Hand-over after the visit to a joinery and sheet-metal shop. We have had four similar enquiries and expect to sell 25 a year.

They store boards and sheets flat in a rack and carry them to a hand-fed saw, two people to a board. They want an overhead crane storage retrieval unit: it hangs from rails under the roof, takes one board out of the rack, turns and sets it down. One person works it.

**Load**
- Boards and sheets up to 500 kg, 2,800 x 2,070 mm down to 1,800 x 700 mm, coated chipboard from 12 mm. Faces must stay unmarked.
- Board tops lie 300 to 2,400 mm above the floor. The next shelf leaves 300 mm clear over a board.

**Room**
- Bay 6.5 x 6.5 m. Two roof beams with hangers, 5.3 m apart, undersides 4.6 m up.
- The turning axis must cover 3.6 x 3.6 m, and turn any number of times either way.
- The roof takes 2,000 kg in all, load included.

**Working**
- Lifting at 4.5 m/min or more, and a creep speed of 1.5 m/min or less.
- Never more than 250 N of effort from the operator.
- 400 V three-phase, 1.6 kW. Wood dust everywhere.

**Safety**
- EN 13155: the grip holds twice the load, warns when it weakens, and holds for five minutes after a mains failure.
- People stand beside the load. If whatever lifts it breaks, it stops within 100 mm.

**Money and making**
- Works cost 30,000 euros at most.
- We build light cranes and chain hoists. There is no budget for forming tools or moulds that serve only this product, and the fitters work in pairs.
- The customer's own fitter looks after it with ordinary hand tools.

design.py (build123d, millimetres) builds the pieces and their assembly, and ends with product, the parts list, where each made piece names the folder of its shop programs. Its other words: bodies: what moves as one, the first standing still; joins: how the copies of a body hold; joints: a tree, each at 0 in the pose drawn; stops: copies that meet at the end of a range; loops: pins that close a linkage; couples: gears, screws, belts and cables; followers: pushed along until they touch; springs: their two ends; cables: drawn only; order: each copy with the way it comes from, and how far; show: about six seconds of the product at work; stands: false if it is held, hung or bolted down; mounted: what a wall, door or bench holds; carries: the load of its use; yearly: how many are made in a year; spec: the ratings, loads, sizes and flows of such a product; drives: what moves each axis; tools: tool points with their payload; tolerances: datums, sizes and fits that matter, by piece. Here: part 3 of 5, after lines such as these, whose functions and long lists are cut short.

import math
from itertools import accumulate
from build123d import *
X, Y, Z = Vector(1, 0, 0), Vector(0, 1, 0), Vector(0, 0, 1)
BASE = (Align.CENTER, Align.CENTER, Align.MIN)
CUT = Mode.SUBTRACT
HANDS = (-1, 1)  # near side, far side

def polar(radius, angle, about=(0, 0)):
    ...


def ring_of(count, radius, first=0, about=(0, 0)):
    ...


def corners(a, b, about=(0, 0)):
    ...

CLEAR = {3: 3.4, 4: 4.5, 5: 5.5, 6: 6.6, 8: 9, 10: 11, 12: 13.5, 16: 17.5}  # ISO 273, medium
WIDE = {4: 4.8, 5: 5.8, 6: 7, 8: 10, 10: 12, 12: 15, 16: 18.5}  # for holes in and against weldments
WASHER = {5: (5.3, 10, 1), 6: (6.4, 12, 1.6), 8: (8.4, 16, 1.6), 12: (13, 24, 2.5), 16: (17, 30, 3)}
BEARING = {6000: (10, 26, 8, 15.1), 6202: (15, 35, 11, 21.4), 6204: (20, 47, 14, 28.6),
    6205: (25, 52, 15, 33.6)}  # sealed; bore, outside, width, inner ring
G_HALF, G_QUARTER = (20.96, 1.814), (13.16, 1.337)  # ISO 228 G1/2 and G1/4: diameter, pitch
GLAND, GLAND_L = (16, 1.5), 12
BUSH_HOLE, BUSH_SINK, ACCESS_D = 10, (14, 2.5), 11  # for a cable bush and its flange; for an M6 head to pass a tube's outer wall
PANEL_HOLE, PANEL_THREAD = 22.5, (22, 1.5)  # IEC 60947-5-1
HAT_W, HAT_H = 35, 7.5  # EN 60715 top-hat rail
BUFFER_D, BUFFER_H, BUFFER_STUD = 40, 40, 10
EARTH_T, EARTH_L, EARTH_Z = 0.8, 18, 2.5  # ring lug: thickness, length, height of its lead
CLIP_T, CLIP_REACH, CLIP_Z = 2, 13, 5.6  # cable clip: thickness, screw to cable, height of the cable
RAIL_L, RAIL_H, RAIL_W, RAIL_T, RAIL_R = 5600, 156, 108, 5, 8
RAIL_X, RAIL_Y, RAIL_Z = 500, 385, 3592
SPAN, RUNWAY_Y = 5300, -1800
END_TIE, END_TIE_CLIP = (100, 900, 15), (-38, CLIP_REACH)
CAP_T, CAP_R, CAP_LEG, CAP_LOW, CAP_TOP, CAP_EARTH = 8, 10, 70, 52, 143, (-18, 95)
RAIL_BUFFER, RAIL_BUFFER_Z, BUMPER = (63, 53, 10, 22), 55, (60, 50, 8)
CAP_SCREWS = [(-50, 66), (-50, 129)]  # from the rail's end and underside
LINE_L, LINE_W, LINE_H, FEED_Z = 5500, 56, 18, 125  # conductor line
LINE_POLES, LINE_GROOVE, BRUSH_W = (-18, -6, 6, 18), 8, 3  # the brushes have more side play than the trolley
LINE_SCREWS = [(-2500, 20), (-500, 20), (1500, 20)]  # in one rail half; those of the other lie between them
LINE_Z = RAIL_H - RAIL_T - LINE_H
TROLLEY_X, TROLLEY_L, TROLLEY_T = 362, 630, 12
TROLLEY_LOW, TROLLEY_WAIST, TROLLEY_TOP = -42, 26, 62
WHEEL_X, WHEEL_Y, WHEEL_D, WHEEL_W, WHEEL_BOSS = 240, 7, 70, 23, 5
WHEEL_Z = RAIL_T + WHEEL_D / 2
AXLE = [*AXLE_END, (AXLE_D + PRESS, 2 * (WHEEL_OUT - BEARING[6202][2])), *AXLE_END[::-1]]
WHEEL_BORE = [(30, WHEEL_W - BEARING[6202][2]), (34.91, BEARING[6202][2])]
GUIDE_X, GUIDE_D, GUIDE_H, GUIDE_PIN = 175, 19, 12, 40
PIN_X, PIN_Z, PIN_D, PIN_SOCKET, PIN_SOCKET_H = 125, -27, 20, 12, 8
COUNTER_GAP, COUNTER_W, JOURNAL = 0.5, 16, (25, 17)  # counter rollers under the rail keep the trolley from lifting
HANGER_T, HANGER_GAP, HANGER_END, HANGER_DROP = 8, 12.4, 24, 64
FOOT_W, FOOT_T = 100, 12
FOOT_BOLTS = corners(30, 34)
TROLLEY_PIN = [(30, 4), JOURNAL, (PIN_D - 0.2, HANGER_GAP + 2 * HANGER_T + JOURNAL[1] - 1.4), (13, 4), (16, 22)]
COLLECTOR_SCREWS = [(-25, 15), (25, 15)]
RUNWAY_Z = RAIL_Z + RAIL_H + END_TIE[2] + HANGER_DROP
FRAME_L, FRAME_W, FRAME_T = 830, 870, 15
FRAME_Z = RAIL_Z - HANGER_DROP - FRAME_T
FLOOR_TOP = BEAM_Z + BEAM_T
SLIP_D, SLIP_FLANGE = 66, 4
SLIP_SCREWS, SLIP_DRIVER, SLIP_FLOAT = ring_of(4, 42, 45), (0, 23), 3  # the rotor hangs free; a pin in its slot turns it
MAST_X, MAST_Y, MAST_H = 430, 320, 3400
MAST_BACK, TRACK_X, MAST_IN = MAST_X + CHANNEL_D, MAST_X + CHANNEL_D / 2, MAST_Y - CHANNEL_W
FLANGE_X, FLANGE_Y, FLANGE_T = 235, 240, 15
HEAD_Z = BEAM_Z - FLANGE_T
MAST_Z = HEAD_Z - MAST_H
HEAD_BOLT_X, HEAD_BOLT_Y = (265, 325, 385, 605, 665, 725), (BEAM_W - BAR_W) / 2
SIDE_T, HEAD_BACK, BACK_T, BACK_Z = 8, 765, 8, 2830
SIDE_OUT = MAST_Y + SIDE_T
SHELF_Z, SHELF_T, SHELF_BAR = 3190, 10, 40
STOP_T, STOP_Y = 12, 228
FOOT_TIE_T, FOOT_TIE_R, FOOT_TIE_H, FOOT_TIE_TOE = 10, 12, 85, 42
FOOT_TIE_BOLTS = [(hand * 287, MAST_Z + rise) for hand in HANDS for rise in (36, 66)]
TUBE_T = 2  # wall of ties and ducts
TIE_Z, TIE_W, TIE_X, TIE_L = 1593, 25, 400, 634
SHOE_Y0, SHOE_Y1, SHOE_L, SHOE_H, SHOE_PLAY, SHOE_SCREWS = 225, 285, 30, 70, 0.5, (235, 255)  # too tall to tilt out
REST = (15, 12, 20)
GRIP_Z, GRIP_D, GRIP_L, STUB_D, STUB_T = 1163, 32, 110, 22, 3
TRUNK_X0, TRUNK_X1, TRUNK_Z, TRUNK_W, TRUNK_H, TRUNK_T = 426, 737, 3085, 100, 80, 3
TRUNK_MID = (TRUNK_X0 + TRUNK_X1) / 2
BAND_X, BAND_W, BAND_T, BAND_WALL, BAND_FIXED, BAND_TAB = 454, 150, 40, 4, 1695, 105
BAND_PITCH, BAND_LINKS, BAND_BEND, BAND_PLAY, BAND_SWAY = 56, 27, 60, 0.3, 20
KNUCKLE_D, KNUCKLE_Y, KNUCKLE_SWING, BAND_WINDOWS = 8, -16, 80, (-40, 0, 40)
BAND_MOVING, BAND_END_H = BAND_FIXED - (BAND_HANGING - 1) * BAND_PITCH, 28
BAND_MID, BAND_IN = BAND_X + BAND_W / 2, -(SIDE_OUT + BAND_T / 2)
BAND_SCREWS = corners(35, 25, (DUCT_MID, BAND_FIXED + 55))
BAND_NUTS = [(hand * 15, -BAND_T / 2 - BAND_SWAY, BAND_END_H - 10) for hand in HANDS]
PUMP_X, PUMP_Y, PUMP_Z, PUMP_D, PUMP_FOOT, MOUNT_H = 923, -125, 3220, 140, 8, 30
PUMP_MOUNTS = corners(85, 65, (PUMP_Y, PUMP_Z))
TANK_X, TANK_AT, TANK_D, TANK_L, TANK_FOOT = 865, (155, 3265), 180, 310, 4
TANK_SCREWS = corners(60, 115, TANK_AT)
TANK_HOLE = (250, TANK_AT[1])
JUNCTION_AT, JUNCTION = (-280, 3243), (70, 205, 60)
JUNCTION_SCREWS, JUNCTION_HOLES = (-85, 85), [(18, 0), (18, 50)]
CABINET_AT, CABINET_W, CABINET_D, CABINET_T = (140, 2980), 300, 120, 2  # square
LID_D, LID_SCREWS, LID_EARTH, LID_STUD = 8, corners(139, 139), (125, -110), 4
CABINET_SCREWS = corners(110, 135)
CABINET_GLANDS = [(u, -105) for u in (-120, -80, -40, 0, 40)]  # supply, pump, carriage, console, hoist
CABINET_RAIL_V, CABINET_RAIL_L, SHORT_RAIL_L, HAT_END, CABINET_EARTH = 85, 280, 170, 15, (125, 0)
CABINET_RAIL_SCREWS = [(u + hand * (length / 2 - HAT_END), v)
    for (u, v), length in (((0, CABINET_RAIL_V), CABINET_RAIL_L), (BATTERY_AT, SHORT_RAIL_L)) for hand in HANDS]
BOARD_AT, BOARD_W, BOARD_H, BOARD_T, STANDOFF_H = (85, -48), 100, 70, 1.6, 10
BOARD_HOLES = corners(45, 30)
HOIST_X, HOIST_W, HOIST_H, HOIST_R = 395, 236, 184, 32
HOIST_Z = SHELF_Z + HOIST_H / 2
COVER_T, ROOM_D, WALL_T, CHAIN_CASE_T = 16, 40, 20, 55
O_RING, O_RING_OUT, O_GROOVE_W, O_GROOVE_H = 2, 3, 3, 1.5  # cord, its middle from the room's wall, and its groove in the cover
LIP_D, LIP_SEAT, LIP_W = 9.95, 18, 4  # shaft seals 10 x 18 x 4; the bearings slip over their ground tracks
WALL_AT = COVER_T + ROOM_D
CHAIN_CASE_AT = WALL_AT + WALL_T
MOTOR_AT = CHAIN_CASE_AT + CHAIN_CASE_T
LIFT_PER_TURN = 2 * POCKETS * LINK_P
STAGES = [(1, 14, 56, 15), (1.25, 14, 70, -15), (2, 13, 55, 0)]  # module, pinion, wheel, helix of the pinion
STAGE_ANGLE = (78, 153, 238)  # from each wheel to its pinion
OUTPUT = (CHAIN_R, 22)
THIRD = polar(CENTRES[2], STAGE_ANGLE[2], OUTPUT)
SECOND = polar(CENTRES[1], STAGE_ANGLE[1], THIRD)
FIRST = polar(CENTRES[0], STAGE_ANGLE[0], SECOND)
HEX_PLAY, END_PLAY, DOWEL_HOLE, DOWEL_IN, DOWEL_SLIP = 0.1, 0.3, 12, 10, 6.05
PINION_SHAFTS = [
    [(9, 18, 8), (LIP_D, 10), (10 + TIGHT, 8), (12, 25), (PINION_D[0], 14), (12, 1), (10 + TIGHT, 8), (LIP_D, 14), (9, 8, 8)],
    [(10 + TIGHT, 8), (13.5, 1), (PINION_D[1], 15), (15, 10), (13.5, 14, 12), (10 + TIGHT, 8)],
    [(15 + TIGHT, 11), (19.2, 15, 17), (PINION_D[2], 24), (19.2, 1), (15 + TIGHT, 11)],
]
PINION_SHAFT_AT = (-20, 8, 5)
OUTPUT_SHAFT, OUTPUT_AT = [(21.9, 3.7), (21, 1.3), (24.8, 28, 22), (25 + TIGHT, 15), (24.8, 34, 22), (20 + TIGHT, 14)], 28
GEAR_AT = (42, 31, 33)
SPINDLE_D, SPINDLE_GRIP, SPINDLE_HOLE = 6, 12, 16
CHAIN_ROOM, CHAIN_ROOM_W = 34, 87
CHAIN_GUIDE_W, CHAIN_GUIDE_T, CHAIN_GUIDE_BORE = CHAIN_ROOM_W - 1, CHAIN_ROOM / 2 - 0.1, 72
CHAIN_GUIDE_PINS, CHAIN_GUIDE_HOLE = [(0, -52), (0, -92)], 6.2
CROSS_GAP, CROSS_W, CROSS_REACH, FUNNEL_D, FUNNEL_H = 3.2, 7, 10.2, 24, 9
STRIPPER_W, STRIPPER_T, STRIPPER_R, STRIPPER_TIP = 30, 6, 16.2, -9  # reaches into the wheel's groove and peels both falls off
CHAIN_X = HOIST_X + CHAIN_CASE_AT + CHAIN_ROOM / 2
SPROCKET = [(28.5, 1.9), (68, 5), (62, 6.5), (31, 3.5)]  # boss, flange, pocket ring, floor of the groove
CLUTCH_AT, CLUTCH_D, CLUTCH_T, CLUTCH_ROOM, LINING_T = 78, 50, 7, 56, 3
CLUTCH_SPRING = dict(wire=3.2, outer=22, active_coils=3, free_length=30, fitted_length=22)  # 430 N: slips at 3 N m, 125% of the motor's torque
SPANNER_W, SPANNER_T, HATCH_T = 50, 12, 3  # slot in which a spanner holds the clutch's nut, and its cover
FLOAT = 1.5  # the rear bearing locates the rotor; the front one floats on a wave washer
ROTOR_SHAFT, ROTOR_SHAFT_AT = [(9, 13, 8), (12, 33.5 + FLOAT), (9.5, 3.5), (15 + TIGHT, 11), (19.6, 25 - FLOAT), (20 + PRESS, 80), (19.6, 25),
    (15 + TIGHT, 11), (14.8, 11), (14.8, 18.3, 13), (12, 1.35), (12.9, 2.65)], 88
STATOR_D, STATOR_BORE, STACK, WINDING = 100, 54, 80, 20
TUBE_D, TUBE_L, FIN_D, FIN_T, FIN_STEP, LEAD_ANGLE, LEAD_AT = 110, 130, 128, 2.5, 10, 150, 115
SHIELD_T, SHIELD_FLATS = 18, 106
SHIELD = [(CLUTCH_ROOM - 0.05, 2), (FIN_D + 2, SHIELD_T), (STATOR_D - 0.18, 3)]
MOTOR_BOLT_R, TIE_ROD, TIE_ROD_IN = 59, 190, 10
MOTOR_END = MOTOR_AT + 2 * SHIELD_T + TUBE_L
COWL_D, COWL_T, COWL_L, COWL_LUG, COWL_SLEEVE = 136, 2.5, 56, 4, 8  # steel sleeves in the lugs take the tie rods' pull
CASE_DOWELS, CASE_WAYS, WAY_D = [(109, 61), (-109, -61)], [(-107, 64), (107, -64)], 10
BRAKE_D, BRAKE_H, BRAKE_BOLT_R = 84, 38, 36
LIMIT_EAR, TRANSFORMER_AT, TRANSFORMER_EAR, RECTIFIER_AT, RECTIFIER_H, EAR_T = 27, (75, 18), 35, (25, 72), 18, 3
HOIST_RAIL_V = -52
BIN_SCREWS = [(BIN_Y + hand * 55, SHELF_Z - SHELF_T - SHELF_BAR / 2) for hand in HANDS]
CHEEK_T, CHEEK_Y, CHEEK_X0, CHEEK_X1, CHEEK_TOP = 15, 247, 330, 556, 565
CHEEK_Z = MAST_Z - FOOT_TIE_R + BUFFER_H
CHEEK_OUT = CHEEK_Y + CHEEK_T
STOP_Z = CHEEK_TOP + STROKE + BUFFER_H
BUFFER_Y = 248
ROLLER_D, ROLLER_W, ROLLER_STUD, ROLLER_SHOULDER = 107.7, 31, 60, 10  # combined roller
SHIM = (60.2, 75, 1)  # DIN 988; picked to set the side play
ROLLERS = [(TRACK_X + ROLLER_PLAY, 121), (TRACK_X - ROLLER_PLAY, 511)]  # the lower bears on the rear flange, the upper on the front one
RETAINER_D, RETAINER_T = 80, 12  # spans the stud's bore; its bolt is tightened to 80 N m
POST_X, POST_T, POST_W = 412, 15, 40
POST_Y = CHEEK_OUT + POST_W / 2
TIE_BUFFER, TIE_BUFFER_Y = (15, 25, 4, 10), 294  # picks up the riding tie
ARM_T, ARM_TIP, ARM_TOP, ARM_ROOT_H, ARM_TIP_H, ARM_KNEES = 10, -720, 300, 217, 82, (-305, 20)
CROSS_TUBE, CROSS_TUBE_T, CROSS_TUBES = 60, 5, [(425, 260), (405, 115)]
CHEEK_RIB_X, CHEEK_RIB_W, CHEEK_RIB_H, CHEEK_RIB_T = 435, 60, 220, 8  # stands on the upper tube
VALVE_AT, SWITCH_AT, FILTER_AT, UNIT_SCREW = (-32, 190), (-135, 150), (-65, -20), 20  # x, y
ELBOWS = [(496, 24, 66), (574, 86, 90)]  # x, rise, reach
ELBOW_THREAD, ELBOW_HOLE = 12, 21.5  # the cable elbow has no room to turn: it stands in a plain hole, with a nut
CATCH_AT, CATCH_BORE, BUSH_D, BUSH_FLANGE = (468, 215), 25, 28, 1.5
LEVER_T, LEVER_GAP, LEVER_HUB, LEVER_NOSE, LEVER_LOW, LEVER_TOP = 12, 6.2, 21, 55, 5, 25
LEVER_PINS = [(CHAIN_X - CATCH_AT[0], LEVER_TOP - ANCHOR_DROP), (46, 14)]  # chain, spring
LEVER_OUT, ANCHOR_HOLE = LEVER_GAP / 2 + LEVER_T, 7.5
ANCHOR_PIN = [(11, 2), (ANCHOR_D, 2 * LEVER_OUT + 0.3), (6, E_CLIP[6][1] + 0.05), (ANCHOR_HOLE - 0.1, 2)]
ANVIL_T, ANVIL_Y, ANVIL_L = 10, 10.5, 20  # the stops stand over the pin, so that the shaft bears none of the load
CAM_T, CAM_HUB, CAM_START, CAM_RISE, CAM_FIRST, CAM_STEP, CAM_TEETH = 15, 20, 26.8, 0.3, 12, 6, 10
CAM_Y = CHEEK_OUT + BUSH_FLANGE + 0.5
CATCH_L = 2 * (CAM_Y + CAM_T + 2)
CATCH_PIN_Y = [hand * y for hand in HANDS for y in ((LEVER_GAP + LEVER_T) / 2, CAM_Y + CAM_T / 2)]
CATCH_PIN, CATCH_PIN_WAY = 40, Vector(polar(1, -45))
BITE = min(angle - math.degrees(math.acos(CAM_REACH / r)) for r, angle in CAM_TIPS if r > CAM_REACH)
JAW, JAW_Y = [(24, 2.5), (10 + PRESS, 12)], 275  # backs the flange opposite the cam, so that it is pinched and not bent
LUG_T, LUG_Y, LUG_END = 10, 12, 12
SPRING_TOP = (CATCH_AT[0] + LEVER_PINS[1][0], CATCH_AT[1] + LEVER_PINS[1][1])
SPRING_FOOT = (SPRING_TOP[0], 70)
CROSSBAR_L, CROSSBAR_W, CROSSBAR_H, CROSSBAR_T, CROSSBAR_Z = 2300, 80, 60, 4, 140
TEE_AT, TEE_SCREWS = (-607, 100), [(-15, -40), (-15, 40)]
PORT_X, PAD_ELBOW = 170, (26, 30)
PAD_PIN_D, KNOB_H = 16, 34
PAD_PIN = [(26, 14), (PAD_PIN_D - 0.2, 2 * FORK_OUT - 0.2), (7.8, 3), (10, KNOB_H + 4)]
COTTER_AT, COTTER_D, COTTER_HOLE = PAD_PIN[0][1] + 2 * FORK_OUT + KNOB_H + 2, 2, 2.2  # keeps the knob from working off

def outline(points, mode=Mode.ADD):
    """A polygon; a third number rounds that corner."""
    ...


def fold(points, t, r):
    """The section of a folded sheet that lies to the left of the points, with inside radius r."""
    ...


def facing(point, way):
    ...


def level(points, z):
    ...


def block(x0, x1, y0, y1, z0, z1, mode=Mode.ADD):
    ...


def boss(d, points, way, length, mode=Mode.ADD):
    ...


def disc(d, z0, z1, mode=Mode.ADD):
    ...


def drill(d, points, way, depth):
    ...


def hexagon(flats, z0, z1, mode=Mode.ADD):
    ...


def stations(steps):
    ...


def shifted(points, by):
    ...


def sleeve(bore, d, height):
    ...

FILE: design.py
def make_wave_washer():
    """Three waves, drawn a little taller than their room."""
    r, t, high = BEARING[6202][1] / 2 - 0.3, 0.3, FLOAT + 0.2
    with BuildPart() as p:
        with BuildSketch(Plane.XZ):
            crests = [(-r, 0), (-0.9 * r, 0), (-0.55 * r, high - t), (-0.4 * r, high - t)]
            wave = crests + [(-x, high - t - z) for x, z in crests[::-1]]
            outline(wave + shifted(wave[::-1], (0, t)))
        extrude(amount=r, both=True)
        disc(2 * r, 0, high, Mode.INTERSECT)
        disc(2 * r - 6, 0, high, CUT)
    return p.part


def make_cowl_sleeve():
    return sleeve(5.3, COWL_SLEEVE, COWL_LUG)


def make_brake_magnet():
    with BuildPart() as p:
        disc(BRAKE_D, 0, BRAKE_H)
        disc(24, 0, BRAKE_H, CUT)
        disc(63, 3, 10, CUT)
        drill(CLEAR[4], level(ring_of(3, BRAKE_BOLT_R), 0), Z, BRAKE_H)
    return p.part


def make_brake_disc():
    with BuildPart() as p:
        disc(60, 3.2, 9.8)
        disc(20, 3.2, 18)
        hexagon(PINION_SHAFTS[0][0][2] + HEX_PLAY, 0, 18, CUT)
    return p.part


def eared(w, h, depth, ear):
    """A case with a screw ear above and below."""
    Box(w, h, depth, align=BASE)
    Box(16, 2 * ear + 12, EAR_T, align=BASE)
    drill(CLEAR[4], [(0, hand * ear, 0) for hand in HANDS], Z, EAR_T)


def make_limit_switch():
    with BuildPart() as p:
        eared(40, 40, 50, LIMIT_EAR)
        disc(SPINDLE_D + 0.2, 0, 21, CUT)
    return p.part


def make_limit_switch_spindle():
    with BuildPart() as p:
        disc(SPINDLE_D, -2, 20)
        disc(LIP_D, 0.5 - OUTPUT_AT, -0.2)
        hexagon(SPINDLE_D, -OUTPUT_AT - SPINDLE_GRIP, -1)
    return p.part


def make_transformer():
    with BuildPart() as p:
        eared(48, 56, 38, TRANSFORMER_EAR)
        Box(34, 40, 52, align=BASE)
    return p.part


def make_brake_rectifier():
    with BuildPart() as p:
        Box(44, 20, RECTIFIER_H, align=BASE)
        disc(CLEAR[4], 0, RECTIFIER_H, CUT)
    return p.part


def hat_rail(length):
    with BuildPart() as p:
        with BuildSketch(Plane.YZ):
            fold([(-HAT_W / 2, HAT_H - 1), (-13.5, HAT_H - 1), (-13.5, 0), (13.5, 0), (13.5, HAT_H - 1), (HAT_W / 2, HAT_H - 1)], 1, 0.5)
        extrude(amount=length / 2, both=True)
        drill(CLEAR[4], [(hand * (length / 2 - HAT_END), 0, 0) for hand in HANDS], Z, 1)
    return p.part


def rail_device(w, h, depth):
    """Switchgear whose foot clips over a top-hat rail."""
    with BuildPart() as p:
        block(-w / 2, w / 2, -h / 2, h / 2, HAT_H - 3, HAT_H + 0.7 * depth)
        block(-w / 2, w / 2, -h / 4, h / 4, HAT_H, HAT_H + depth)
        block(-w / 2, w / 2, -HAT_W / 2, HAT_W / 2, HAT_H - 1, HAT_H, CUT)
        block(-w / 2, w / 2, 0.6 - HAT_W / 2, HAT_W / 2 - 0.6, 0, HAT_H, CUT)
    return p.part


def make_short_hat_rail():
    return hat_rail(SHORT_RAIL_L)


def make_long_hat_rail():
    return hat_rail(CABINET_RAIL_L)


def make_contactor():
    return rail_device(45, 58, 56)


def make_reversing_contactor():
    return rail_device(90, 58, 56)


def make_terminal_block():
    return rail_device(31, 48, 40)


def make_double_deck_terminal_block():
    return rail_device(38.5, 65, 40)


def make_main_breaker():
    return rail_device(54, 85, 68)


def make_motor_breaker():
    return rail_device(45, 90, 70)


def make_power_supply():
    return rail_device(36, 90, 90)


def make_backup_battery():
    return rail_device(108, 90, 62)


def make_conductor_line():
    with BuildPart() as p:
        Box(LINE_L, LINE_W, LINE_H, align=BASE)
        for y in LINE_POLES:
            block(-LINE_L / 2, LINE_L / 2, y - LINE_GROOVE / 2, y + LINE_GROOVE / 2, 0, 5, CUT)
        block(-LINE_L / 2, 80 - LINE_L / 2, -LINE_W / 2, LINE_W / 2, -LINE_H, LINE_H)  # end feed
        drill(5, [(hand * x, hand * y, LINE_H) for x, y in LINE_SCREWS for hand in HANDS], -Z, 12.5)
    return p.part


def make_current_collector():
    with BuildPart() as p:
        block(-40, 40, TROLLEY_T / 2, TROLLEY_T / 2 + 6, 7, 75)
        block(-45, 45, -24, 24, 75, LINE_Z - 12)
        for y in LINE_POLES:
            block(-30, 30, y - BRUSH_W / 2, y + BRUSH_W / 2, 75, LINE_Z + 5)
        drill(CLEAR[5], [(x, TROLLEY_T / 2, z) for x, z in COLLECTOR_SCREWS], Y, 6)
    return p.part


def make_slip_ring_stator():
    with BuildPart() as p:
        disc(SLIP_D, -39, 50)
        disc(100, 0, SLIP_FLANGE)
        disc(30.2, -39, -19, CUT)
        drill(CLEAR[5], level(SLIP_SCREWS, 0), Z, SLIP_FLANGE)
    return p.part


def make_slip_ring_rotor():
    with BuildPart() as p:
        disc(60, 0, 8)
        disc(30, 0, FRAME_Z + FRAME_T - FLOOR_TOP - SLIP_FLOAT - 19.1)
        block(-3.05, 3.05, SLIP_DRIVER[1] - 6, 30, 0, 8, CUT)
    return p.part


def make_junction_box():
    with BuildPart() as p:
        Box(*JUNCTION, align=BASE)
        fillet(p.edges().filter_by(Axis.Z), 6)
        drill(5, [(0, v, 0) for v in JUNCTION_SCREWS], Z, 10)
        drill(20, level(JUNCTION_HOLES, 0), Z, 12)
    return p.part


def cabinet_shell(depth):
    """Closed all round, with a post in each corner."""
    with BuildSketch() as outside:
        RectangleRounded(CABINET_W, CABINET_W, 3 * CABINET_T)
    extrude(outside.sketch, depth)
    with BuildSketch(Plane.XY.offset(CABINET_T)) as room:
        Rectangle(CABINET_W - 2 * CABINET_T, CABINET_W - 2 * CABINET_T)
        with Locations(*corners(CABINET_W / 2, CABINET_W / 2)):
            RectangleRounded(36, 36, 6, mode=CUT)
    extrude(room.sketch, depth, mode=CUT)


def make_cabinet():
    """Its back lies flat on the head, which closes the holes in it."""
    with BuildPart() as p:
        cabinet_shell(CABINET_D)
        for d, places in ((WIDE[6], CABINET_SCREWS), (GLAND[0] + 2, CABINET_GLANDS), (WIDE[4], CABINET_RAIL_SCREWS),
            (4.2, shifted(BOARD_HOLES, BOARD_AT)), (WIDE[5], [CABINET_EARTH])):
            drill(d, level(places, 0), Z, CABINET_T)
        drill(5, level(LID_SCREWS, CABINET_D), -Z, 12)
    return p.part


def make_cabinet_lid():
    with BuildPart() as p:
        cabinet_shell(LID_D)
        drill(CLEAR[5], level(LID_SCREWS, 0), Z, LID_D)
        boss(12, [(LID_EARTH[0], -LID_EARTH[1], 0)], Z, LID_D + LID_STUD)
        drill(5, [(LID_EARTH[0], -LID_EARTH[1], CABINET_T)], Z, LID_D + LID_STUD)
    return p.part


def make_cable_gland():
    with BuildPart() as p:
        disc(GLAND[0], -GLAND_L, 0)
        hexagon(19, 0, 3.5)
        disc(21, 3.5, 25)
        disc(9.6, -GLAND_L, 25, CUT)
    return p.part


def make_earth_lug():
    """Its barrel points along x."""
    with BuildPart() as p:
        disc(10, 0, EARTH_T)
        block(0, EARTH_L, -2, 2, 0, EARTH_T)
        boss(4.6, [(EARTH_L, 0, EARTH_Z)], -X, 10)
        disc(5.3, 0, EARTH_T, CUT)
    return p.part


def make_cable_clip():
    """Its cable runs along y."""
    with BuildPart() as p:
        block(-6, CLIP_REACH, -6, 6, 0, CLIP_T)
        boss(11, [(CLIP_REACH, -6, CLIP_Z)], Y, 12)
        drill(9, [(CLIP_REACH, -6, CLIP_Z)], Y, 12)
        disc(5.3, 0, CLIP_T, CUT)
    return p.part


def grommet(cable_d):
    with BuildPart() as p:
        disc(BUSH_HOLE + 0.3, -5, 0)
        disc(BUSH_HOLE + 3, 0, 2)
        disc(cable_d + 0.2, -5, 2, CUT)
    return p.part


def make_cable_bush():
    return grommet(8)


def make_lead_bush():
    return grommet(6)


def panel_unit(head_d, head_h):
    with BuildPart() as p:
        disc(head_d, head_h - 8, head_h)
        fillet(p.edges().sort_by(Axis.Z)[-1], 3)
        disc(29, 0, head_h - 8)
        disc(PANEL_THREAD[0], -14, 0)
        disc(19, -32, -14)
    return p.part


def make_push_button():
    return panel_unit(24, 14)


def make_emergency_stop():
    return panel_unit(40, 26)


def make_green_lamp():
    return panel_unit(26, 12)


def make_red_lamp():
    return panel_unit(26, 16)


def make_panel_nut():
    with BuildPart() as p:
        hexagon(27, 0, 5)
        disc(PANEL_THREAD[0], 0, 5, CUT)
    return p.part


def make_grip():
    with BuildPart() as p:
        disc(GRIP_D, 0, GRIP_L)
        fillet(p.edges().sort_by(Axis.Z)[-1], 5)
        disc(STUB_D - 0.6, 0, GRIP_L - 3, CUT)
    return p.part


def band_tube(z0, z1):
    """A length of the energy chain's section."""
    with BuildSketch(Plane.XY.offset(z0)) as section:
        RectangleRounded(BAND_W, BAND_T, 2)
        Rectangle(BAND_W - 2 * BAND_WALL, BAND_T - 2 * BAND_WALL, mode=CUT)
    extrude(section.sketch, z1 - z0)


def knuckle(y, z, way, pins):
    """One half of the hinge between two links: a barrel with pins, or the two eyes."""
    end = BAND_W / 2
    eye = end - BAND_WALL / 2
    drill(KNUCKLE_D + 2 * BAND_PLAY, [(-end, y, z)], X, BAND_W)
    block(-end, end, y, 2 * y, z - 3.5, z + 3.5, CUT)
    for x0, x1 in [(BAND_PLAY - eye, eye - BAND_PLAY)] if pins else [(-end, -eye), (eye, end)]:
        boss(KNUCKLE_D, [(x0, y, z)], X, x1 - x0)
        block(x0, x1, y - 1.5, y + 1.5, z, z + 10 * way)
    if pins:
        boss(KNUCKLE_D / 2, [(-end, y, z)], X, BAND_W)
    else:
        drill(KNUCKLE_D / 2 + BAND_PLAY, [(-end, y, z)], X, BAND_W)


def energy_link(pins, windows=()):
    """Hangs from its hinge, which lies in the face toward -y; the links butt when straight."""
    # Hinges and seams, which the band needs to roll
    with BuildPart() as p:
        band_tube(-BAND_PITCH, 0)
        knuckle(KNUCKLE_Y, 0, -1, pins)
        knuckle(KNUCKLE_Y, -BAND_PITCH, 1, pins)
        for x in windows:
            block(x - 13, x + 13, -BAND_T / 2, 0, 10 - BAND_PITCH, -10, CUT)
    return p.part


def make_open_inner_link():
    return energy_link(True, BAND_WINDOWS)


def make_open_outer_link():
    return energy_link(False, BAND_WINDOWS)


def make_covered_inner_link():
    return energy_link(True)


def make_covered_outer_link():
    return energy_link(False)


def make_fixed_end_bracket():
    with BuildPart() as p:
        band_tube(0, BAND_TAB)
        knuckle(KNUCKLE_Y, 0, 1, pins=False)
        block(BAND_WALL - BAND_W / 2, BAND_W / 2 - BAND_WALL, -BAND_T / 2, 0, 10, BAND_TAB, CUT)
        drill(WIDE[6], [(x - BAND_MID, BAND_T / 2, z - BAND_FIXED) for x, z in BAND_SCREWS], -Y, BAND_WALL)
    return p.part


def make_moving_end_bracket():
    with BuildPart() as p:
        band_tube(9, BAND_END_H)
        knuckle(-KNUCKLE_Y, 0, 1, pins=False)
        block(-40, 40, -BAND_T / 2 - BAND_SWAY, -BAND_T / 2, 9, BAND_END_H)
        drill(6, BAND_NUTS, Y, 16)
    return p.part


def make_tie_rod():
    with BuildPart() as p:
        disc(5, -TIE_ROD, 0)
    return p.part


# Bought: vacuum parts


def barrel(d, start, way, length, edge):
    with BuildPart() as p:
        boss(d, [start], way, length)
        fillet(p.edges().filter_by(GeomType.CIRCLE), edge)
    return p.part

def make_vacuum_pump():
    """Stands upright along y on a foot at z = 0, with its inlet filter above and its silencer below."""
    z = PUMP_X - HEAD_BACK - MOUNT_H
    with BuildPart() as p:
        with BuildSketch(Plane.XY.offset(z)):
            outline([(0, -195), (35, -195, 4), (35, -100), (PUMP_D / 2 + 6, -100, 20), (PUMP_D / 2 + 6, -30, 3), (PUMP_D / 2, -30),
                (PUMP_D / 2, 100, 5), (0, 100)])
        revolve(axis=Axis((0, 0, z), Y))
        with BuildSketch(Plane((0, -20, z), z_dir=Y)):
            with PolarLocations(PUMP_D / 2, 20, 9):
                Rectangle(10, 3)
        extrude(amount=110)
        block(-25, 25, 95, 135, z - 30, z + 55)
        add(barrel(116, (0, 160, z + 40), Z, 115, 18))
        boss(124, [(0, 160, z + 105)], Z, 10)
        block(-100, 100, -80, 80, 0, PUMP_FOOT)
        block(-45, 45, -60, 60, 0, z - 40)
        drill(CLEAR[8], level(shifted(PUMP_MOUNTS, (-PUMP_Y, -PUMP_Z)), 0), Z, PUMP_FOOT)
    return p.part


def make_pump_mount():
    with BuildPart() as p:
        disc(30, 0, MOUNT_H)
        disc(8, -BUFFER_STUD, 0)
        disc(8, MOUNT_H - 10, MOUNT_H, CUT)
    return p.part


def make_vacuum_tank():
    z = TANK_X - HEAD_BACK
    with BuildPart() as p:
        add(barrel(TANK_D, (-TANK_L / 2, 0, z), X, TANK_L, 40))
        for x in (-60, 60):
            block(x - 15, x + 15, -130, 130, 0, TANK_FOOT)
            block(x - 15, x + 15, -40, 40, 0, 25)
        drill(WIDE[8], level(shifted(TANK_SCREWS, (-TANK_AT[0], -TANK_AT[1])), 0), Z, TANK_FOOT)
        boss(22, [(TANK_HOLE[0] - TANK_AT[0], 0, 1)], Z, 15)  # outlet
        boss(30, [(-100, 0, z)], Y, 130)  # check valve
    return p.part


def tray_unit(length, width, height):
    Box(length, width, height, align=BASE)
    drill(5, [(hand * UNIT_SCREW, 0, 0) for hand in HANDS], Z, 11)


def make_suction_valve():
    with BuildPart() as p:
        tray_unit(105, 80, 55)
        block(-45, 45, -30, 30, 55, 102)
    return p.part


def make_vacuum_switch():
    with BuildPart() as p:
        tray_unit(60, 70, 56)
    return p.part


def make_vacuum_filter():
    with BuildPart() as p:
        add(barrel(64, (-265, 0, 37), X, 360, 8))
        tray_unit(120, 68, 45)
    return p.part


def make_vacuum_gauge():
    with BuildPart() as p:
        disc(52, 0, 26)
        disc(46, 24, 26, CUT)
        disc(G_QUARTER[0], -16, 0)
    return p.part


def make_hose_tee():
    with BuildPart() as p:
        Box(54, 110, 30, align=BASE)
        fillet(p.edges().filter_by(Axis.Z), 6)
        drill(CLEAR[5], level(TEE_SCREWS, 0), Z, 30)
    return p.part


def elbow(rise, reach, d=30):
    """A G1/2 elbow whose mouth faces -x."""
    with BuildPart() as p:
        with BuildLine(Plane.XZ) as path:
            FilletPolyline((0, 0), (0, rise), (-reach, rise), radius=min(rise - 6, 40))
        with BuildSketch():
            Circle(d / 2)
            Circle(8.5, mode=CUT)
        sweep(path=path.line)
        disc(G_HALF[0], -ELBOW_THREAD, 0)
        hexagon(d + 2, 0, 5)
        disc(17, -ELBOW_THREAD, 5, CUT)
    return p.part


def make_cable_elbow():
    return elbow(*ELBOWS[0][1:])


def make_elbow_nut():
    with BuildPart() as p:
        hexagon(27, 0, 5)
        disc(G_HALF[0], 0, 5, CUT)
    return p.part


def make_hose_elbow():
    return elbow(*ELBOWS[1][1:])


def make_pad_elbow():
    return elbow(*PAD_ELBOW)


def make_star_knob():
    with BuildPart() as p:
        disc(50, 18, KNOB_H)
        drill(14, level(ring_of(7, 28), 18), Z, 16)
        disc(24, 0, 18)
        disc(10, 0, KNOB_H, CUT)
    return p.part


def make_spring_cotter():
    """Its straight leg runs along y through the pin; the other one springs over the pin."""
    hug = (PAD_PIN[-1][0] + COTTER_D) / 2
    neck, eye, tail = hug * math.cos(math.radians(35)), 18, -14
    with BuildPart() as p:
        with BuildLine() as path:
            Line((0, tail), (0, eye))
            ThreePointArc((0, eye), (neck / 2, eye + neck / 2), (neck, eye))
            Line((neck, eye), (neck, hug))
            Spline((neck, hug), (hug, 0), (neck, -hug), (hug, tail), tangents=[-Y, -Y, -Y, -Y])
        with BuildSketch(Plane((0, tail, 0), z_dir=Y)):
            Circle(COTTER_D / 2)
        sweep(path=path.line)
    return p.part


def make_tube_plug():
    w, h = CROSSBAR_W - 2 * CROSSBAR_T + 0.08, CROSSBAR_H - 2 * CROSSBAR_T + 0.08
    with BuildPart() as p:
        with BuildSketch():
            RectangleRounded(CROSSBAR_W, CROSSBAR_H, 2 * CROSSBAR_T)
        extrude(amount=5)
        with BuildSketch():
            RectangleRounded(w, h, CROSSBAR_T)
            Rectangle(w - 6, h - 6, mode=CUT)
        extrude(amount=-15)
    return p.part


# Places of all copies, in the order of assembly

PLACES, BODIES, FASTENERS = {}, {"runway": []}, {}
JOINS, JOINTS, COUPLES, SPRINGS = [], [], [], []
STANDARD = {"Bolt": "ISO4017", "Cap screw": "ISO4762", "Button screw": "ISO7380", "Set screw": "ISO4026", "Nut": "ISO4032", "Lock nut": "ISO7040",
    "Washer": "ISO7089"}
HERE = Location()


def side(x, y, z):
    """For a plate that stands along x; its thickness runs toward -y."""
    return Location(Plane((x, y, z), x_dir=X, z_dir=-Y))


def sides(x, inner, t, z):
    return side(x, -inner, z), side(x, inner + t, z)


def across(x, y, z):
    """For a plate that stands along y; its thickness runs toward x."""
    return Location(Plane((x, y, z), x_dir=Y, z_dir=X))


def spot(at, *point):
    return (at * Pos(*point)).position


def heading(at, way):
    return spot(at, way) - at.position


def place(piece, body, *locations):
    there = PLACES.setdefault(piece, [])
    names = [f"{piece}-{len(there) + k + 1}" for k in range(len(locations))]
    there.extend(locations)
    BODIES.setdefault(body, []).extend(names)
    return names


def put(names, way=None, travel=100):
    return {"put": names, "from": way, "travel": travel} if way is not None else {"put": names}


def group(name, steps, way=None, travel=100):
    return [{"group": name, "steps": steps}, put(["@" + name], way, travel)]


def join(kind, first, second):
    JOINS.extend([a, b, kind] for a in first for b in second)


def pair(kind, first, second):
    JOINS.extend([a, b, kind] for a, b in zip(first, second))


def by_way_of(step, *moves):
    """The same step, with further moves on the way out."""
    return {"put": step["put"], "path": [step["from"] * step["travel"], *moves]}


def fasten(piece, body, points, way, at=HERE):
    """Fasteners that bear on the points and come in from the given side."""
    kind, size = piece.rsplit(" ", 1)
    FASTENERS[piece] = {"bought": f"{STANDARD[kind]} {size}"}
    return put(place(piece, body, *[at * facing(point, way) for point in points]), heading(at, way), int(size.partition("x")[2] or 25) + 5)


def hinge(name, on, at, axis, **more):
    JOINTS.append({"name": name, "type": "hinge", "on": on, "moves": name, "at": at, "axis": axis, **more})


def bearing(size, at, inner_body, outer_body):
    return place(f"Bearing {size} inner", inner_body, at) + place(f"Bearing {size} outer", outer_body, at)


def screwed_on(piece, body, at, t):
    """An earth lug or a cable clip, on a screw of its own."""
    return [put(place(piece, body, at), heading(at, Z)), fasten("Button screw M5x8", body, [(0, 0, t)], Z, at)]


def washered(piece, body, points, way, at=HERE):
    d = int(piece.rpartition("M")[2].partition("x")[0])
    return [fasten(f"Washer M{d}", body, points, way, at), fasten(piece, body, [Vector(point) + way * WASHER[d][2] for point in points], way, at)]


def rail(name, body, at):
    """Two halves, stitch-welded along the top so that they don't bow, while gauge blocks every 500 hold the slot to 0.5."""
    halves = place("Rail half", body, at, at * Rot(0, 0, 180))
    join("weld", halves[:1], halves[1:])
    return halves, {"group": name, "steps": [put(halves[:1]), put(halves[1:], heading(at, -Y))]}


def conductor(body, at):
    screws = [(hand * x, hand * y, RAIL_H) for x, y in LINE_SCREWS for hand in HANDS]
    return [put(place("Conductor line", body, at * Pos(0, 0, LINE_Z)), heading(at, -X), RAIL_L), fasten("Button screw M5x16", body, screws, Z, at)]


def rail_caps(body, at, fed):
    steps = []
    for turn in (180, 0):
        end = at * Rot(0, 0, turn) * Pos(RAIL_L / 2, 0, 0)
        cap = place("Rail cap", body, end)
        buffer = place("Rail buffer", body, end * facing((-CAP_T, 0, RAIL_BUFFER_Z), -X))
        fittings = [put(cap), put(buffer, heading(end, -X)), fasten("Lock nut M10", body, [(0, 0, RAIL_BUFFER_Z)], X, end)]
        if fed and turn:
            fittings += screwed_on("Earth lug", body, end * Location(Plane((-CAP_T, *CAP_EARTH), x_dir=Z, z_dir=-X)), EARTH_T)
            fittings.append(put(place("Cable gland", body, end * facing((0, 0, FEED_Z), X)), heading(end, X)))
        steps += group(cap[0].lower(), fittings, heading(end, X))
        for hand in HANDS:
            steps += washered("Bolt M8x16", body, [(x, hand * RAIL_W / 2, z) for x, z in CAP_SCREWS], Y * hand, end)
    return steps


def trolley(body, at, outer, collector):
    """A trolley on its hanger, bolted down from above, with a bumper on its outer end."""
    out = heading(at, Y)
    plate = place("Trolley plate", body, at * side(0, 0, 0))
    axles = place("Axle", body, *[at * side(hand * WHEEL_X, stations(AXLE)[-1] / 2, WHEEL_Z) for hand in HANDS])
    guides = place("Guide roller", body, *[at * Pos(hand * GUIDE_X, 0, (RAIL_T - GUIDE_H) / 2) for hand in HANDS])
    guide_pins = place("Guide dowel", body, *[at * Pos(hand * GUIDE_X, 0, TROLLEY_WAIST - GUIDE_PIN) for hand in HANDS])
    join("press", axles + guide_pins, plate)
    bumper = place("Trolley bumper", body, at * Rot(0, 0, 90 - 90 * outer) * across(TROLLEY_L / 2, 0, RAIL_BUFFER_Z))
    join("weld", bumper, plate)
    steps = [put(plate), put(bumper, heading(at, X * outer)), put(axles, -out), put(guides, out), put(guide_pins, Z)]
    for axle, along in zip(axles, HANDS):
        for hand in HANDS:
            name = f"wheel {len(PLACES.get('Wheel', [])) + 1}"
            hub = at * facing((along * WHEEL_X, hand * WHEEL_Y, WHEEL_Z), Y * hand)
            wheel = place("Wheel", name, hub)
            rings = bearing(6202, hub * Pos(0, 0, WHEEL_BORE[0][1]), body, name)
            clip = place("Axle clip", body, hub * Pos(0, 0, WHEEL_W))
            pair("press", rings, [axle, *wheel])
            join("snap", clip, [axle])
            steps += [*group(name, [put(wheel), put(rings, out * hand, 30)], out * hand, 50), put(clip, heading(hub, -X), 50)]
            hinge(name, body, hub.position, out)
    foot = place("Hanger foot", body, at * Pos(0, 0, -HANGER_DROP))
    cheeks = place("Hanger cheek", body, *[at * cheek for cheek in sides(0, HANGER_GAP / 2, HANGER_T, 0)])
    join("weld", cheeks, foot)
    outside = HANGER_GAP / 2 + HANGER_T
    head = outside + stations(TROLLEY_PIN)[2]
    pins = place("Trolley pin", body, *[at * facing((hand * PIN_X, -head, PIN_Z), Y) for hand in HANDS])
    sleeves = place("Roller sleeve", body, *[at * facing((hand * PIN_X, outside, PIN_Z), Y) for hand in HANDS])
    rollers = []
    for y, x in corners(outside + JOURNAL[1] / 2, PIN_X):
        name = f"counter roller {len(PLACES.get('Counter roller', [])) + 1}"
        rollers += place("Counter roller", name, at * facing((x, y - COUNTER_W / 2, PIN_Z), Y))
        hinge(name, body, spot(at, x, y, PIN_Z), out)
    steps += [*group(foot[0].lower(), [put(foot), put(cheeks, Z)], -Z), put(rollers[:2], -out), put(pins, -out), put(sleeves, out),
        put(rollers[2:], out), *washered("Lock nut M16", body, [(hand * PIN_X, outside + JOURNAL[1], PIN_Z) for hand in HANDS], Y, at)]
    steps = [*group(plate[0].lower(), steps, Z), fasten("Bolt M12x25", body, level(FOOT_BOLTS, FOOT_T - HANGER_DROP), Z, at)]
    if collector:
        steps += [put(place("Current collector", body, at), Z),
            fasten("Cap screw M5x16", body, [(x, TROLLEY_T / 2 + 6, z) for x, z in COLLECTOR_SCREWS], Y, at)]
    return steps


# Runway and bridge
RUNWAYS = [Pos(RAIL_X + hand * SPAN / 2, RUNWAY_Y, RUNWAY_Z) * Rot(0, 0, 90) for hand in HANDS]
GIRDERS = [Pos(RAIL_X, hand * RAIL_Y, RAIL_Z) for hand in HANDS]
runway_halves, runway_groups = zip(*[rail(name, "runway", at) for name, at in zip(("left runway", "right runway"), RUNWAYS)])
girder_halves, girder_groups = zip(*[rail(name, "bridge", at) for name, at in zip(("near girder", "far girder"), GIRDERS)])
runway_steps = [*runway_groups, put(["@left runway"]), put(["@right runway"], X), *conductor("runway", RUNWAYS[0])]
end_ties = place("End tie", "bridge", *[Pos(at.position.X, 0, RAIL_Z + RAIL_H) for at in RUNWAYS])
join("weld", end_ties, sum(girder_halves, []))
bridge_steps = [*girder_groups, put(["@near girder"]), put(end_ties, Z), put(["@far girder"], -Z, 200), *conductor("bridge", GIRDERS[1])]
bridge_steps += screwed_on("Cable clip", "bridge", PLACES["End tie"][0] * Pos(*END_TIE_CLIP, END_TIE[2]) * Rot(0, 0, -90), CLIP_T)
for at in RUNWAYS:
    for hand in HANDS:
        bridge_steps += trolley("bridge", at * Pos(hand * TROLLEY_X - RUNWAY_Y, 0, 0), hand, at is RUNWAYS[0] and hand > 0)
runway_caps = [step for at in RUNWAYS for step in rail_caps("runway", at, at is RUNWAYS[0])]
girder_caps = [step for at in GIRDERS for step in rail_caps("bridge", at, at is GIRDERS[1])]

# Mast weldment, MAG fillet welds
TURNED_OVER = Rot(180, 0, 0)
near_upright = place("Near upright", "mast", Pos(TRACK_X, -MAST_Y, MAST_Z))
far_upright = place("Far upright", "mast", Pos(TRACK_X, MAST_Y, MAST_Z) * Rot(0, 0, 180))
uprights = near_upright + far_upright
stop_plates = place("Stop plate", "mast", Pos(TRACK_X, -BUFFER_Y, STOP_Z + STOP_T) * TURNED_OVER, Pos(TRACK_X, BUFFER_Y, STOP_Z))
rests = place("Tie rest", "mast", *[Pos(MAST_X - REST[0] / 2, hand * (MAST_Y - REST[1] / 2), TIE_Z - REST[2]) for hand in HANDS])
shelf = place("Hoist shelf", "mast", Pos(MAST_X, 0, SHELF_Z - SHELF_T))
shelf_bars = place("Front shelf bar", "mast", across(MAST_X, 0, BIN_SCREWS[0][1])) + place("Rear shelf bar", "mast",
    across(MAST_BACK - SHELF_T, 0, BIN_SCREWS[0][1]))
head_sides = [name for piece, at in zip(("Near head side", "Far head side"), sides(MAST_X, MAST_Y, SIDE_T, HEAD_Z))
    for name in place(piece, "mast", at)]
head_back = place("Head back", "mast", across(HEAD_BACK - BACK_T, 0, BACK_Z))
flanges = place("Head flange", "mast", Pos(MAST_X, -HEAD_BOLT_Y, HEAD_Z + FLANGE_T / 2) * TURNED_OVER,
    Pos(MAST_X, HEAD_BOLT_Y, HEAD_Z + FLANGE_T / 2))
TRUNK_Y = -SIDE_OUT - TRUNK_W / 2
trunk = place("Head trunk", "mast", across(TRUNK_MID, TRUNK_Y, TRUNK_Z))
trunk_caps = place("Trunk cap", "mast", across(TRUNK_X0 - TRUNK_T, TRUNK_Y, TRUNK_Z), across(TRUNK_X1, TRUNK_Y, TRUNK_Z))
for parts in (stop_plates, rests, head_sides, flanges):
    pair("weld", parts, uprights)
join("weld", shelf, uprights + shelf_bars + head_sides + head_back)
join("weld", head_back, head_sides)
pair("weld", flanges, head_sides)
join("weld", trunk, trunk_caps + head_sides[:1])
unit_steps = group("mast weldment", [
    put(near_upright), put(stop_plates[:1], Y), put(shelf, Y), *group("far upright", [put(far_upright), put(stop_plates[1:], -Y)], Y),
    put(shelf_bars, -Z, 50), put(rests, -X),
    put(head_sides[:1], -Y), put(head_sides[1:], Y), put(flanges, Z), put(head_back, X), put(trunk, -Y), put(trunk_caps[:1], -Y, 120),
    put(trunk_caps[1:], -Y, 120)])

# Riding tie: spaces the uprights at mid-height until the carriage picks it up
TIE_MID = TIE_Z + TIE_W / 2
shoes = place("Tie shoe", "tie", Pos(TIE_X + TIE_W, -SHOE_Y0, TIE_MID) * TURNED_OVER, Pos(TIE_X + TIE_W, SHOE_Y0, TIE_MID))
unit_steps += [
    put(place("Riding tie", "tie", side(TIE_X + TIE_W / 2, 0, TIE_MID)), -X, 200), by_way_of(put(shoes[:1], Y, 40), X * 400),
    by_way_of(put(shoes[1:], -Y, 40), X * 400),
    fasten("Button screw M6x16", "tie", [(TIE_X + TIE_W - TUBE_T, hand * y, TIE_MID) for hand in HANDS for y in SHOE_SCREWS], -X)]

# Carriage weldment, MAG fillet welds
cheeks = place("Carriage cheek", "carriage", *sides(TRACK_X, CHEEK_Y, CHEEK_T, CHEEK_Z))
cross_tubes = place("Cross tube", "carriage", *[side(x, 0, z) for x, z in CROSS_TUBES])
posts = place("Carriage post", "carriage",
    *[Pos(POST_X + POST_T / 2, hand * POST_Y, CHEEK_Z) * Rot(0, 0, 90 + 90 * hand) for hand in HANDS])
arms = [name for piece, at in zip(("Near arm plate", "Far arm plate"), sides(POST_X, CHEEK_OUT, ARM_T, ARM_TOP))
    for name in place(piece, "carriage", at)]
lug = place("Spring lug", "carriage", side(SPRING_FOOT[0], LUG_Y + LUG_T, SPRING_FOOT[1]))
join("weld", cross_tubes, cheeks)
pair("weld", posts + arms + arms, cheeks + cheeks + posts)
join("weld", lug, cross_tubes[1:])
catch_stops = place("Catch stop", "carriage", *sides(CATCH_AT[0], ANVIL_Y, ANVIL_T, CATCH_AT[1]))
cheek_ribs = place("Cheek rib", "carriage",
    *[Location(Plane((CHEEK_RIB_X, hand * CHEEK_Y, CROSS_TUBES[0][1] + CROSS_TUBE / 2), x_dir=-Y * hand, z_dir=-X * hand)) for hand in HANDS])
join("weld", catch_stops + cheek_ribs, cross_tubes[:1])
pair("weld", cheek_ribs, cheeks)
carriage_steps = group("carriage weldment",
    [put(cross_tubes[1:]), put(lug, X), put(cheeks[:1], -Y), put(cross_tubes[:1], Y), put(catch_stops, X), put(cheeks[1:], Y), put(posts[:1], -Y),
    put(posts[1:], Y), put(arms[:1], -Y), put(arms[1:], Y), put(cheek_ribs, -X)])

# Fall catch: the chain holds the levers against their stops; if it slackens, the spring turns the cams
# into the front flanges, which they pinch against the jaws
CATCH_X, CATCH_Z = CATCH_AT
ANCHOR_Z = CATCH_Z + LEVER_PINS[0][1]
bushes = place("Catch bush", "carriage", *[facing((CATCH_X, hand * CHEEK_OUT, CATCH_Z), Y * hand) for hand in HANDS])
levers = place("Catch lever", "catch", *sides(CATCH_X, LEVER_GAP / 2, LEVER_T, CATCH_Z))
lever_dowel = place("Long dowel", "catch", side(SPRING_TOP[0], LEVER_OUT, SPRING_TOP[1]))
ANCHOR = side(CHAIN_X, LEVER_OUT + ANCHOR_PIN[0][1], ANCHOR_Z)
anchor_pin = place("Anchor pin", "catch", ANCHOR)
anchor_clip = place("Anchor clip", "catch", ANCHOR * Pos(0, 0, stations(ANCHOR_PIN)[-3]) * Rot(0, 0, 90))
lug_dowel = place("Long dowel", "carriage", *PLACES["Spring lug"])
chain_end = place("Chain end link", "catch", Pos(CHAIN_X, 0, ANCHOR_Z))
catch_spring = place("Catch spring", "carriage", Pos(SPRING_FOOT[0], 0, SPRING_FOOT[1]))
PIN_WAY = heading(side(0, 0, 0), CATCH_PIN_WAY)
catch_shaft = place("Catch shaft", "catch", Location(Plane((CATCH_X, 0, CATCH_Z), x_dir=PIN_WAY.cross(Y), z_dir=Y)))
jaws = place("Catch jaw", "carriage", *[facing((POST_X + POST_T + JAW[0][1], hand * JAW_Y, CATCH_Z), -X) for hand in HANDS])
tie_buffers = place("Tie buffer", "carriage", *[Pos(POST_X + POST_T / 2, hand * TIE_BUFFER_Y, CHEEK_TOP) for hand in HANDS])
cams = place("Catch cam", "catch", *sides(CATCH_X, CAM_Y, CAM_T, CATCH_Z))
catch_pins = place("Spring pin", "catch", *[facing(Vector(CATCH_X, y, CATCH_Z) - PIN_WAY * CATCH_PIN / 2, PIN_WAY) for y in CATCH_PIN_Y])
pair("press", bushes + lug_dowel + jaws, cheeks + lug + posts)
join("press", lever_dowel + anchor_pin, levers)
join("snap", anchor_clip, anchor_pin)
join("press", catch_pins, catch_shaft)
join("linked", chain_end, anchor_pin)
SPRINGS.append({"copy": catch_spring[0], "from": ["carriage", [SPRING_FOOT[0], 0, SPRING_FOOT[1]]],
    "to": ["catch", [SPRING_TOP[0], 0, SPRING_TOP[1]]]})
hinge("catch", "carriage", [CATCH_X, 0, CATCH_Z], Y, range=[0, BITE], holds_by="load")
carriage_steps += [
    put(jaws, X, 160), put(bushes[:1], -Y), put(bushes[1:], Y), put(tie_buffers, Z),
    *group("chain anchor", [put(levers[1:]), put(lever_dowel, -Y), put(anchor_pin, Y), put(chain_end, -Y), put(catch_spring, -Y), put(levers[:1], -Y),
        put(anchor_clip, -Z)], X, 150),
    put(catch_shaft, Y, CATCH_L), put(cams[:1], -Y), put(cams[1:], Y), by_way_of(put(catch_pins[1::2], PIN_WAY, 50), X * 100),
    *[by_way_of(put([pin], PIN_WAY, 42), Y * hand * 40, X * 100) for pin, hand in zip(catch_pins[::2], HANDS)], put(lug_dowel, Y, 40)]
for hand, track in zip(HANDS, uprights):
    for x, z in ROLLERS:
        name = f"roller {len(PLACES.get('Roller ring', [])) + 1}"
        at = Location(Plane((x, hand * (CHEEK_OUT + SHIM[2]), z), x_dir=X, z_dir=Y * hand))
        roller = place("Roller stud", "carriage", at) + place("Roller ring", name, at * Pos(0, 0, ROLLER_SHOULDER))
        behind = -SHIM[2] - CHEEK_T - RETAINER_T
        carriage_steps += [put(place("Roller shim", "carriage", at * Pos(0, 0, -SHIM[2])), Y * hand), put(roller, Y * hand),
            put(place("Roller retainer", "carriage", at * Pos(0, 0, behind)), -Y * hand),
            fasten("Bolt M16x35", "carriage", [(0, 0, behind)], -Z, at)]
        hinge(name, "carriage", at.position, Y)
        COUPLES.append({"follows": name, "drive": "lift", "between": [roller[1], track], "friction": True})
FOOT_TIE_BACK = MAST_BACK + FOOT_TIE_T
top_buffers = place("Lift buffer", "mast", *[facing((TRACK_X, hand * BUFFER_Y, STOP_Z), -Z) for hand in HANDS])
foot_buffers = place("Lift buffer", "mast", *[Pos(TRACK_X, hand * BUFFER_Y, MAST_Z - FOOT_TIE_R) for hand in HANDS])
unit_steps += [
    put(top_buffers, -Z), *group("carriage", carriage_steps, -Z, 600),
    *group("foot tie", [put(place("Foot tie", "mast", Pos(MAST_X, 0, MAST_Z))), put(foot_buffers, Z)], -Z),
    fasten("Bolt M10x20", "mast", [(FOOT_TIE_BACK, y, z) for y, z in FOOT_TIE_BOLTS], X)]


# Hoist
def on(place_uv, w, angle=0):
    return across(HOIST_X + w, place_uv[0], HOIST_Z + place_uv[1]) * Rot(0, 0, angle)


def in_front(place_uv, angle=0):
    """On the gear cover's outer face, under the hood."""
    return on(place_uv, 0, angle) * Rot(180, 0, 0)


HOIST = on((0, 0), 0)
SHAFT_BODIES, SHAFT_PLACES = ["motor", "second shaft", "third shaft", "chain wheel"], [FIRST, SECOND, THIRD, OUTPUT]
MESH_WAYS = [Vector(0, *polar(-1, angle)) for angle in STAGE_ANGLE]
PHASES = [0]  # each wheel is turned so that a gap meets its pinion's tooth
for (_, pinion_teeth, wheel_teeth, _), angle in zip(STAGES, STAGE_ANGLE):
    PHASES.append(angle + (180 + (angle + 180 - PHASES[-1]) * pinion_teeth) / wheel_teeth)
gear_cover = place("Gear cover", "mast", HOIST)
gear_case = place("Gear case", "mast", on((0, 0), COVER_T))
chain_case = place("Chain case", "mast", on((0, 0), CHAIN_CASE_AT))
pinions = [place(piece, SHAFT_BODIES[k], on(SHAFT_PLACES[k], PINION_SHAFT_AT[k], PHASES[k]))
    for k, piece in enumerate(("First pinion", "Second pinion", "Third pinion"))]
gears = [place(piece, SHAFT_BODIES[k + 1], on(SHAFT_PLACES[k + 1], GEAR_AT[k], PHASES[k + 1]) * Rot(180 * (k == 1), 0, 0))
    for k, piece in enumerate(("First gear", "Second gear", "Output gear"))]
# Each pinion takes its wheel and both bearings under the press, on an anvil; the meshed train then slides into case and cover
shaft_steps = []
for k, size in enumerate((6000, 6000, 6202)):
    front, rear = (bearing(size, on(SHAFT_PLACES[k], w), SHAFT_BODIES[k], "mast") for w in (COVER_T - BEARING[size][2], WALL_AT))
    join("press", [front[0], rear[0]], pinions[k])
    shaft_steps.append([put(pinions[k]), *([put(gears[k - 1], X if k == 1 else -X)] if k else []), put(front, -X), put(rear, X)])
    COUPLES.append({"follows": SHAFT_BODIES[k], "drive": SHAFT_BODIES[k + 1], "ratio": -STAGES[k][2] / STAGES[k][1],
        "between": pinions[k] + gears[k]})
for name, place_uv in zip(SHAFT_BODIES[::-1], SHAFT_PLACES[::-1]):
    hinge(name, "mast", on(place_uv, WALL_AT).position, X)
output_shaft = place("Output shaft", "chain wheel", on(OUTPUT, OUTPUT_AT, PHASES[3]))
sprocket_middle = on(OUTPUT, CHAIN_X - HOIST_X, PHASES[3])
sprocket = place("Chain wheel half", "chain wheel", *[sprocket_middle * Rot(turn, 0, 0) * Pos(0, 0, -stations(SPROCKET)[-1]) for turn in (0, 180)])
main_rings = bearing(6205, on(OUTPUT, CHAIN_CASE_AT - BEARING[6205][2]), "chain wheel", "mast")
tail_rings = bearing(6204, on(OUTPUT, CHAIN_CASE_AT + CHAIN_ROOM), "chain wheel", "mast")
circlip = place("Circlip", "chain wheel", on(OUTPUT, GEAR_AT[2] - 1.25))
pair("press", main_rings + tail_rings, output_shaft + gear_case + output_shaft + chain_case)
join("snap", circlip, output_shaft)
COUPLES.append({"follows": "chain wheel", "drive": "lift", "ratio": -360 / LIFT_PER_TURN, "cable": True})
case_dowels = [place("Short dowel", "mast", *[on(point, w - DOWEL_IN) for point in CASE_DOWELS]) for w in (COVER_T, CHAIN_CASE_AT)]
guide_dowels = place("Guide dowel", "mast", *[on(point, CHAIN_CASE_AT - DOWEL_IN) for point in shifted(CHAIN_GUIDE_PINS, OUTPUT)])
chain_guide = place("Chain guide half", "mast", on(OUTPUT, CHAIN_CASE_AT), on(OUTPUT, CHAIN_CASE_AT + 2 * CHAIN_GUIDE_T) * Rot(0, 180, 0))
stripper = place("Chain stripper", "mast", on(OUTPUT, CHAIN_CASE_AT + CHAIN_GUIDE_T + CROSS_GAP - STRIPPER_T))
shaft_seals = place("Shaft seal", "mast", on(FIRST, 0.5), on(OUTPUT, 0.5), on(FIRST, CHAIN_CASE_AT - 0.5) * TURNED_OVER)
o_ring = place("Cover O-ring", "mast", on((0, 0), COVER_T - O_GROOVE_H / 2))
join("press", sum(case_dowels, []) + guide_dowels + shaft_seals[2:], gear_case)
join("press", shaft_seals[:2], gear_cover)

MOTOR_MID = MOTOR_AT + SHIELD_T + TUBE_L / 2
rotor_shaft = place("Rotor shaft", "motor", on(FIRST, ROTOR_SHAFT_AT))
rotor = place("Hoist rotor", "motor", on(FIRST, MOTOR_MID))
stator = place("Hoist stator", "mast", on(FIRST, MOTOR_MID))
motor_tube = place("Motor tube", "mast", on(FIRST, MOTOR_AT + SHIELD_T))
shields = place("Motor shield", "mast", on(FIRST, MOTOR_AT - SHIELD[0][1]), on(FIRST, MOTOR_END + SHIELD[0][1]) * TURNED_OVER)
rotor_rings = [bearing(6202, on(FIRST, ROTOR_SHAFT_AT + stations(ROTOR_SHAFT)[k]), "motor", "mast") for k in (3, 7)]
fan, fan_clip = (place(piece, "motor", on(FIRST, ROTOR_SHAFT_AT + stations(ROTOR_SHAFT)[k])) for piece, k in (("Motor fan", -4), ("Axle clip", -3)))
CLUTCH_STACK = list(accumulate([CLUTCH_AT, CLUTCH_T, LINING_T, CLUTCH_T, CLUTCH_SPRING["fitted_length"], WASHER[12][2]]))
clutch_discs = place("Clutch disc", "motor", on(FIRST, CLUTCH_STACK[0]), on(FIRST, CLUTCH_STACK[2]))
lining = place("Clutch lining", "motor", on(FIRST, CLUTCH_STACK[1]))
HATCH = HOIST * Pos(-HOIST_W / 2, FIRST[1], MOTOR_AT - SPANNER_T)
join("press", rotor, rotor_shaft)
join("snap", fan_clip, rotor_shaft)
# The stator is shrunk into the heated tube
join("press", stator, motor_tube)
join("press", [inner for inner, _ in rotor_rings], rotor_shaft)
LEAD_W, LEAD_WAY, TIE_RODS = MOTOR_AT + SHIELD_T + LEAD_AT, Vector(polar(1, LEAD_ANGLE)), ring_of(4, MOTOR_BOLT_R, 45, FIRST)
lead_bushes = place("Lead bush", "mast", on(CASE_WAYS[0], MOTOR_AT - BUSH_SINK[1]),
    HOIST * facing((*polar(TUBE_D / 2, LEAD_ANGLE, FIRST), LEAD_W), LEAD_WAY))
pair("press", lead_bushes, chain_case + motor_tube)
wave_washer = place("Wave washer", "mast", on(FIRST, ROTOR_SHAFT_AT + stations(ROTOR_SHAFT)[3] - FLOAT))
join("glue", lining, clutch_discs[1:])
motor_steps = [
    put(motor_tube), put(stator, X, 140),
    fasten("Set screw M5x6", "mast", [(*polar(STATOR_D / 2 + 6, LEAD_ANGLE, FIRST), MOTOR_MID)], LEAD_WAY,
        HOIST),  # holds the stator when the tube is hot
    put(lead_bushes[1:], heading(HOIST, LEAD_WAY)),
    *group("rotor", [put(rotor_shaft), put(rotor, X, 170), put(rotor_rings[0], -X), put(rotor_rings[1], X)], X, 220),
    put(wave_washer, -X), put(shields[:1], -X), put(shields[1:], X), put(fan, X), put(fan_clip, -Y),
    {**fasten("Lock nut M12", "motor", [(*FIRST, CLUTCH_STACK[5])], Z, HOIST), "from": -X, "travel": 60},
    {**fasten("Washer M12", "motor", [(*FIRST, CLUTCH_STACK[5])], -Z, HOIST), "travel": 60},
    put(place("Clutch spring", "motor", on(FIRST, CLUTCH_STACK[3])), -X), *group("clutch plate", [put(clutch_discs[1:]), put(lining, -X)], -X)]


def clipped(piece, hat, at, *places):
    names = place(piece, "mast", *[at * Pos(u, 0, 0) for u in places])
    join("snap", names, hat)
    return put(names, heading(at, Z))


hoist_rail_at = in_front((0, HOIST_RAIL_V))
hoist_rail = place("Short hat rail", "mast", hoist_rail_at)
spindle = place("Limit switch spindle", "chain wheel", in_front(OUTPUT, PHASES[3]))
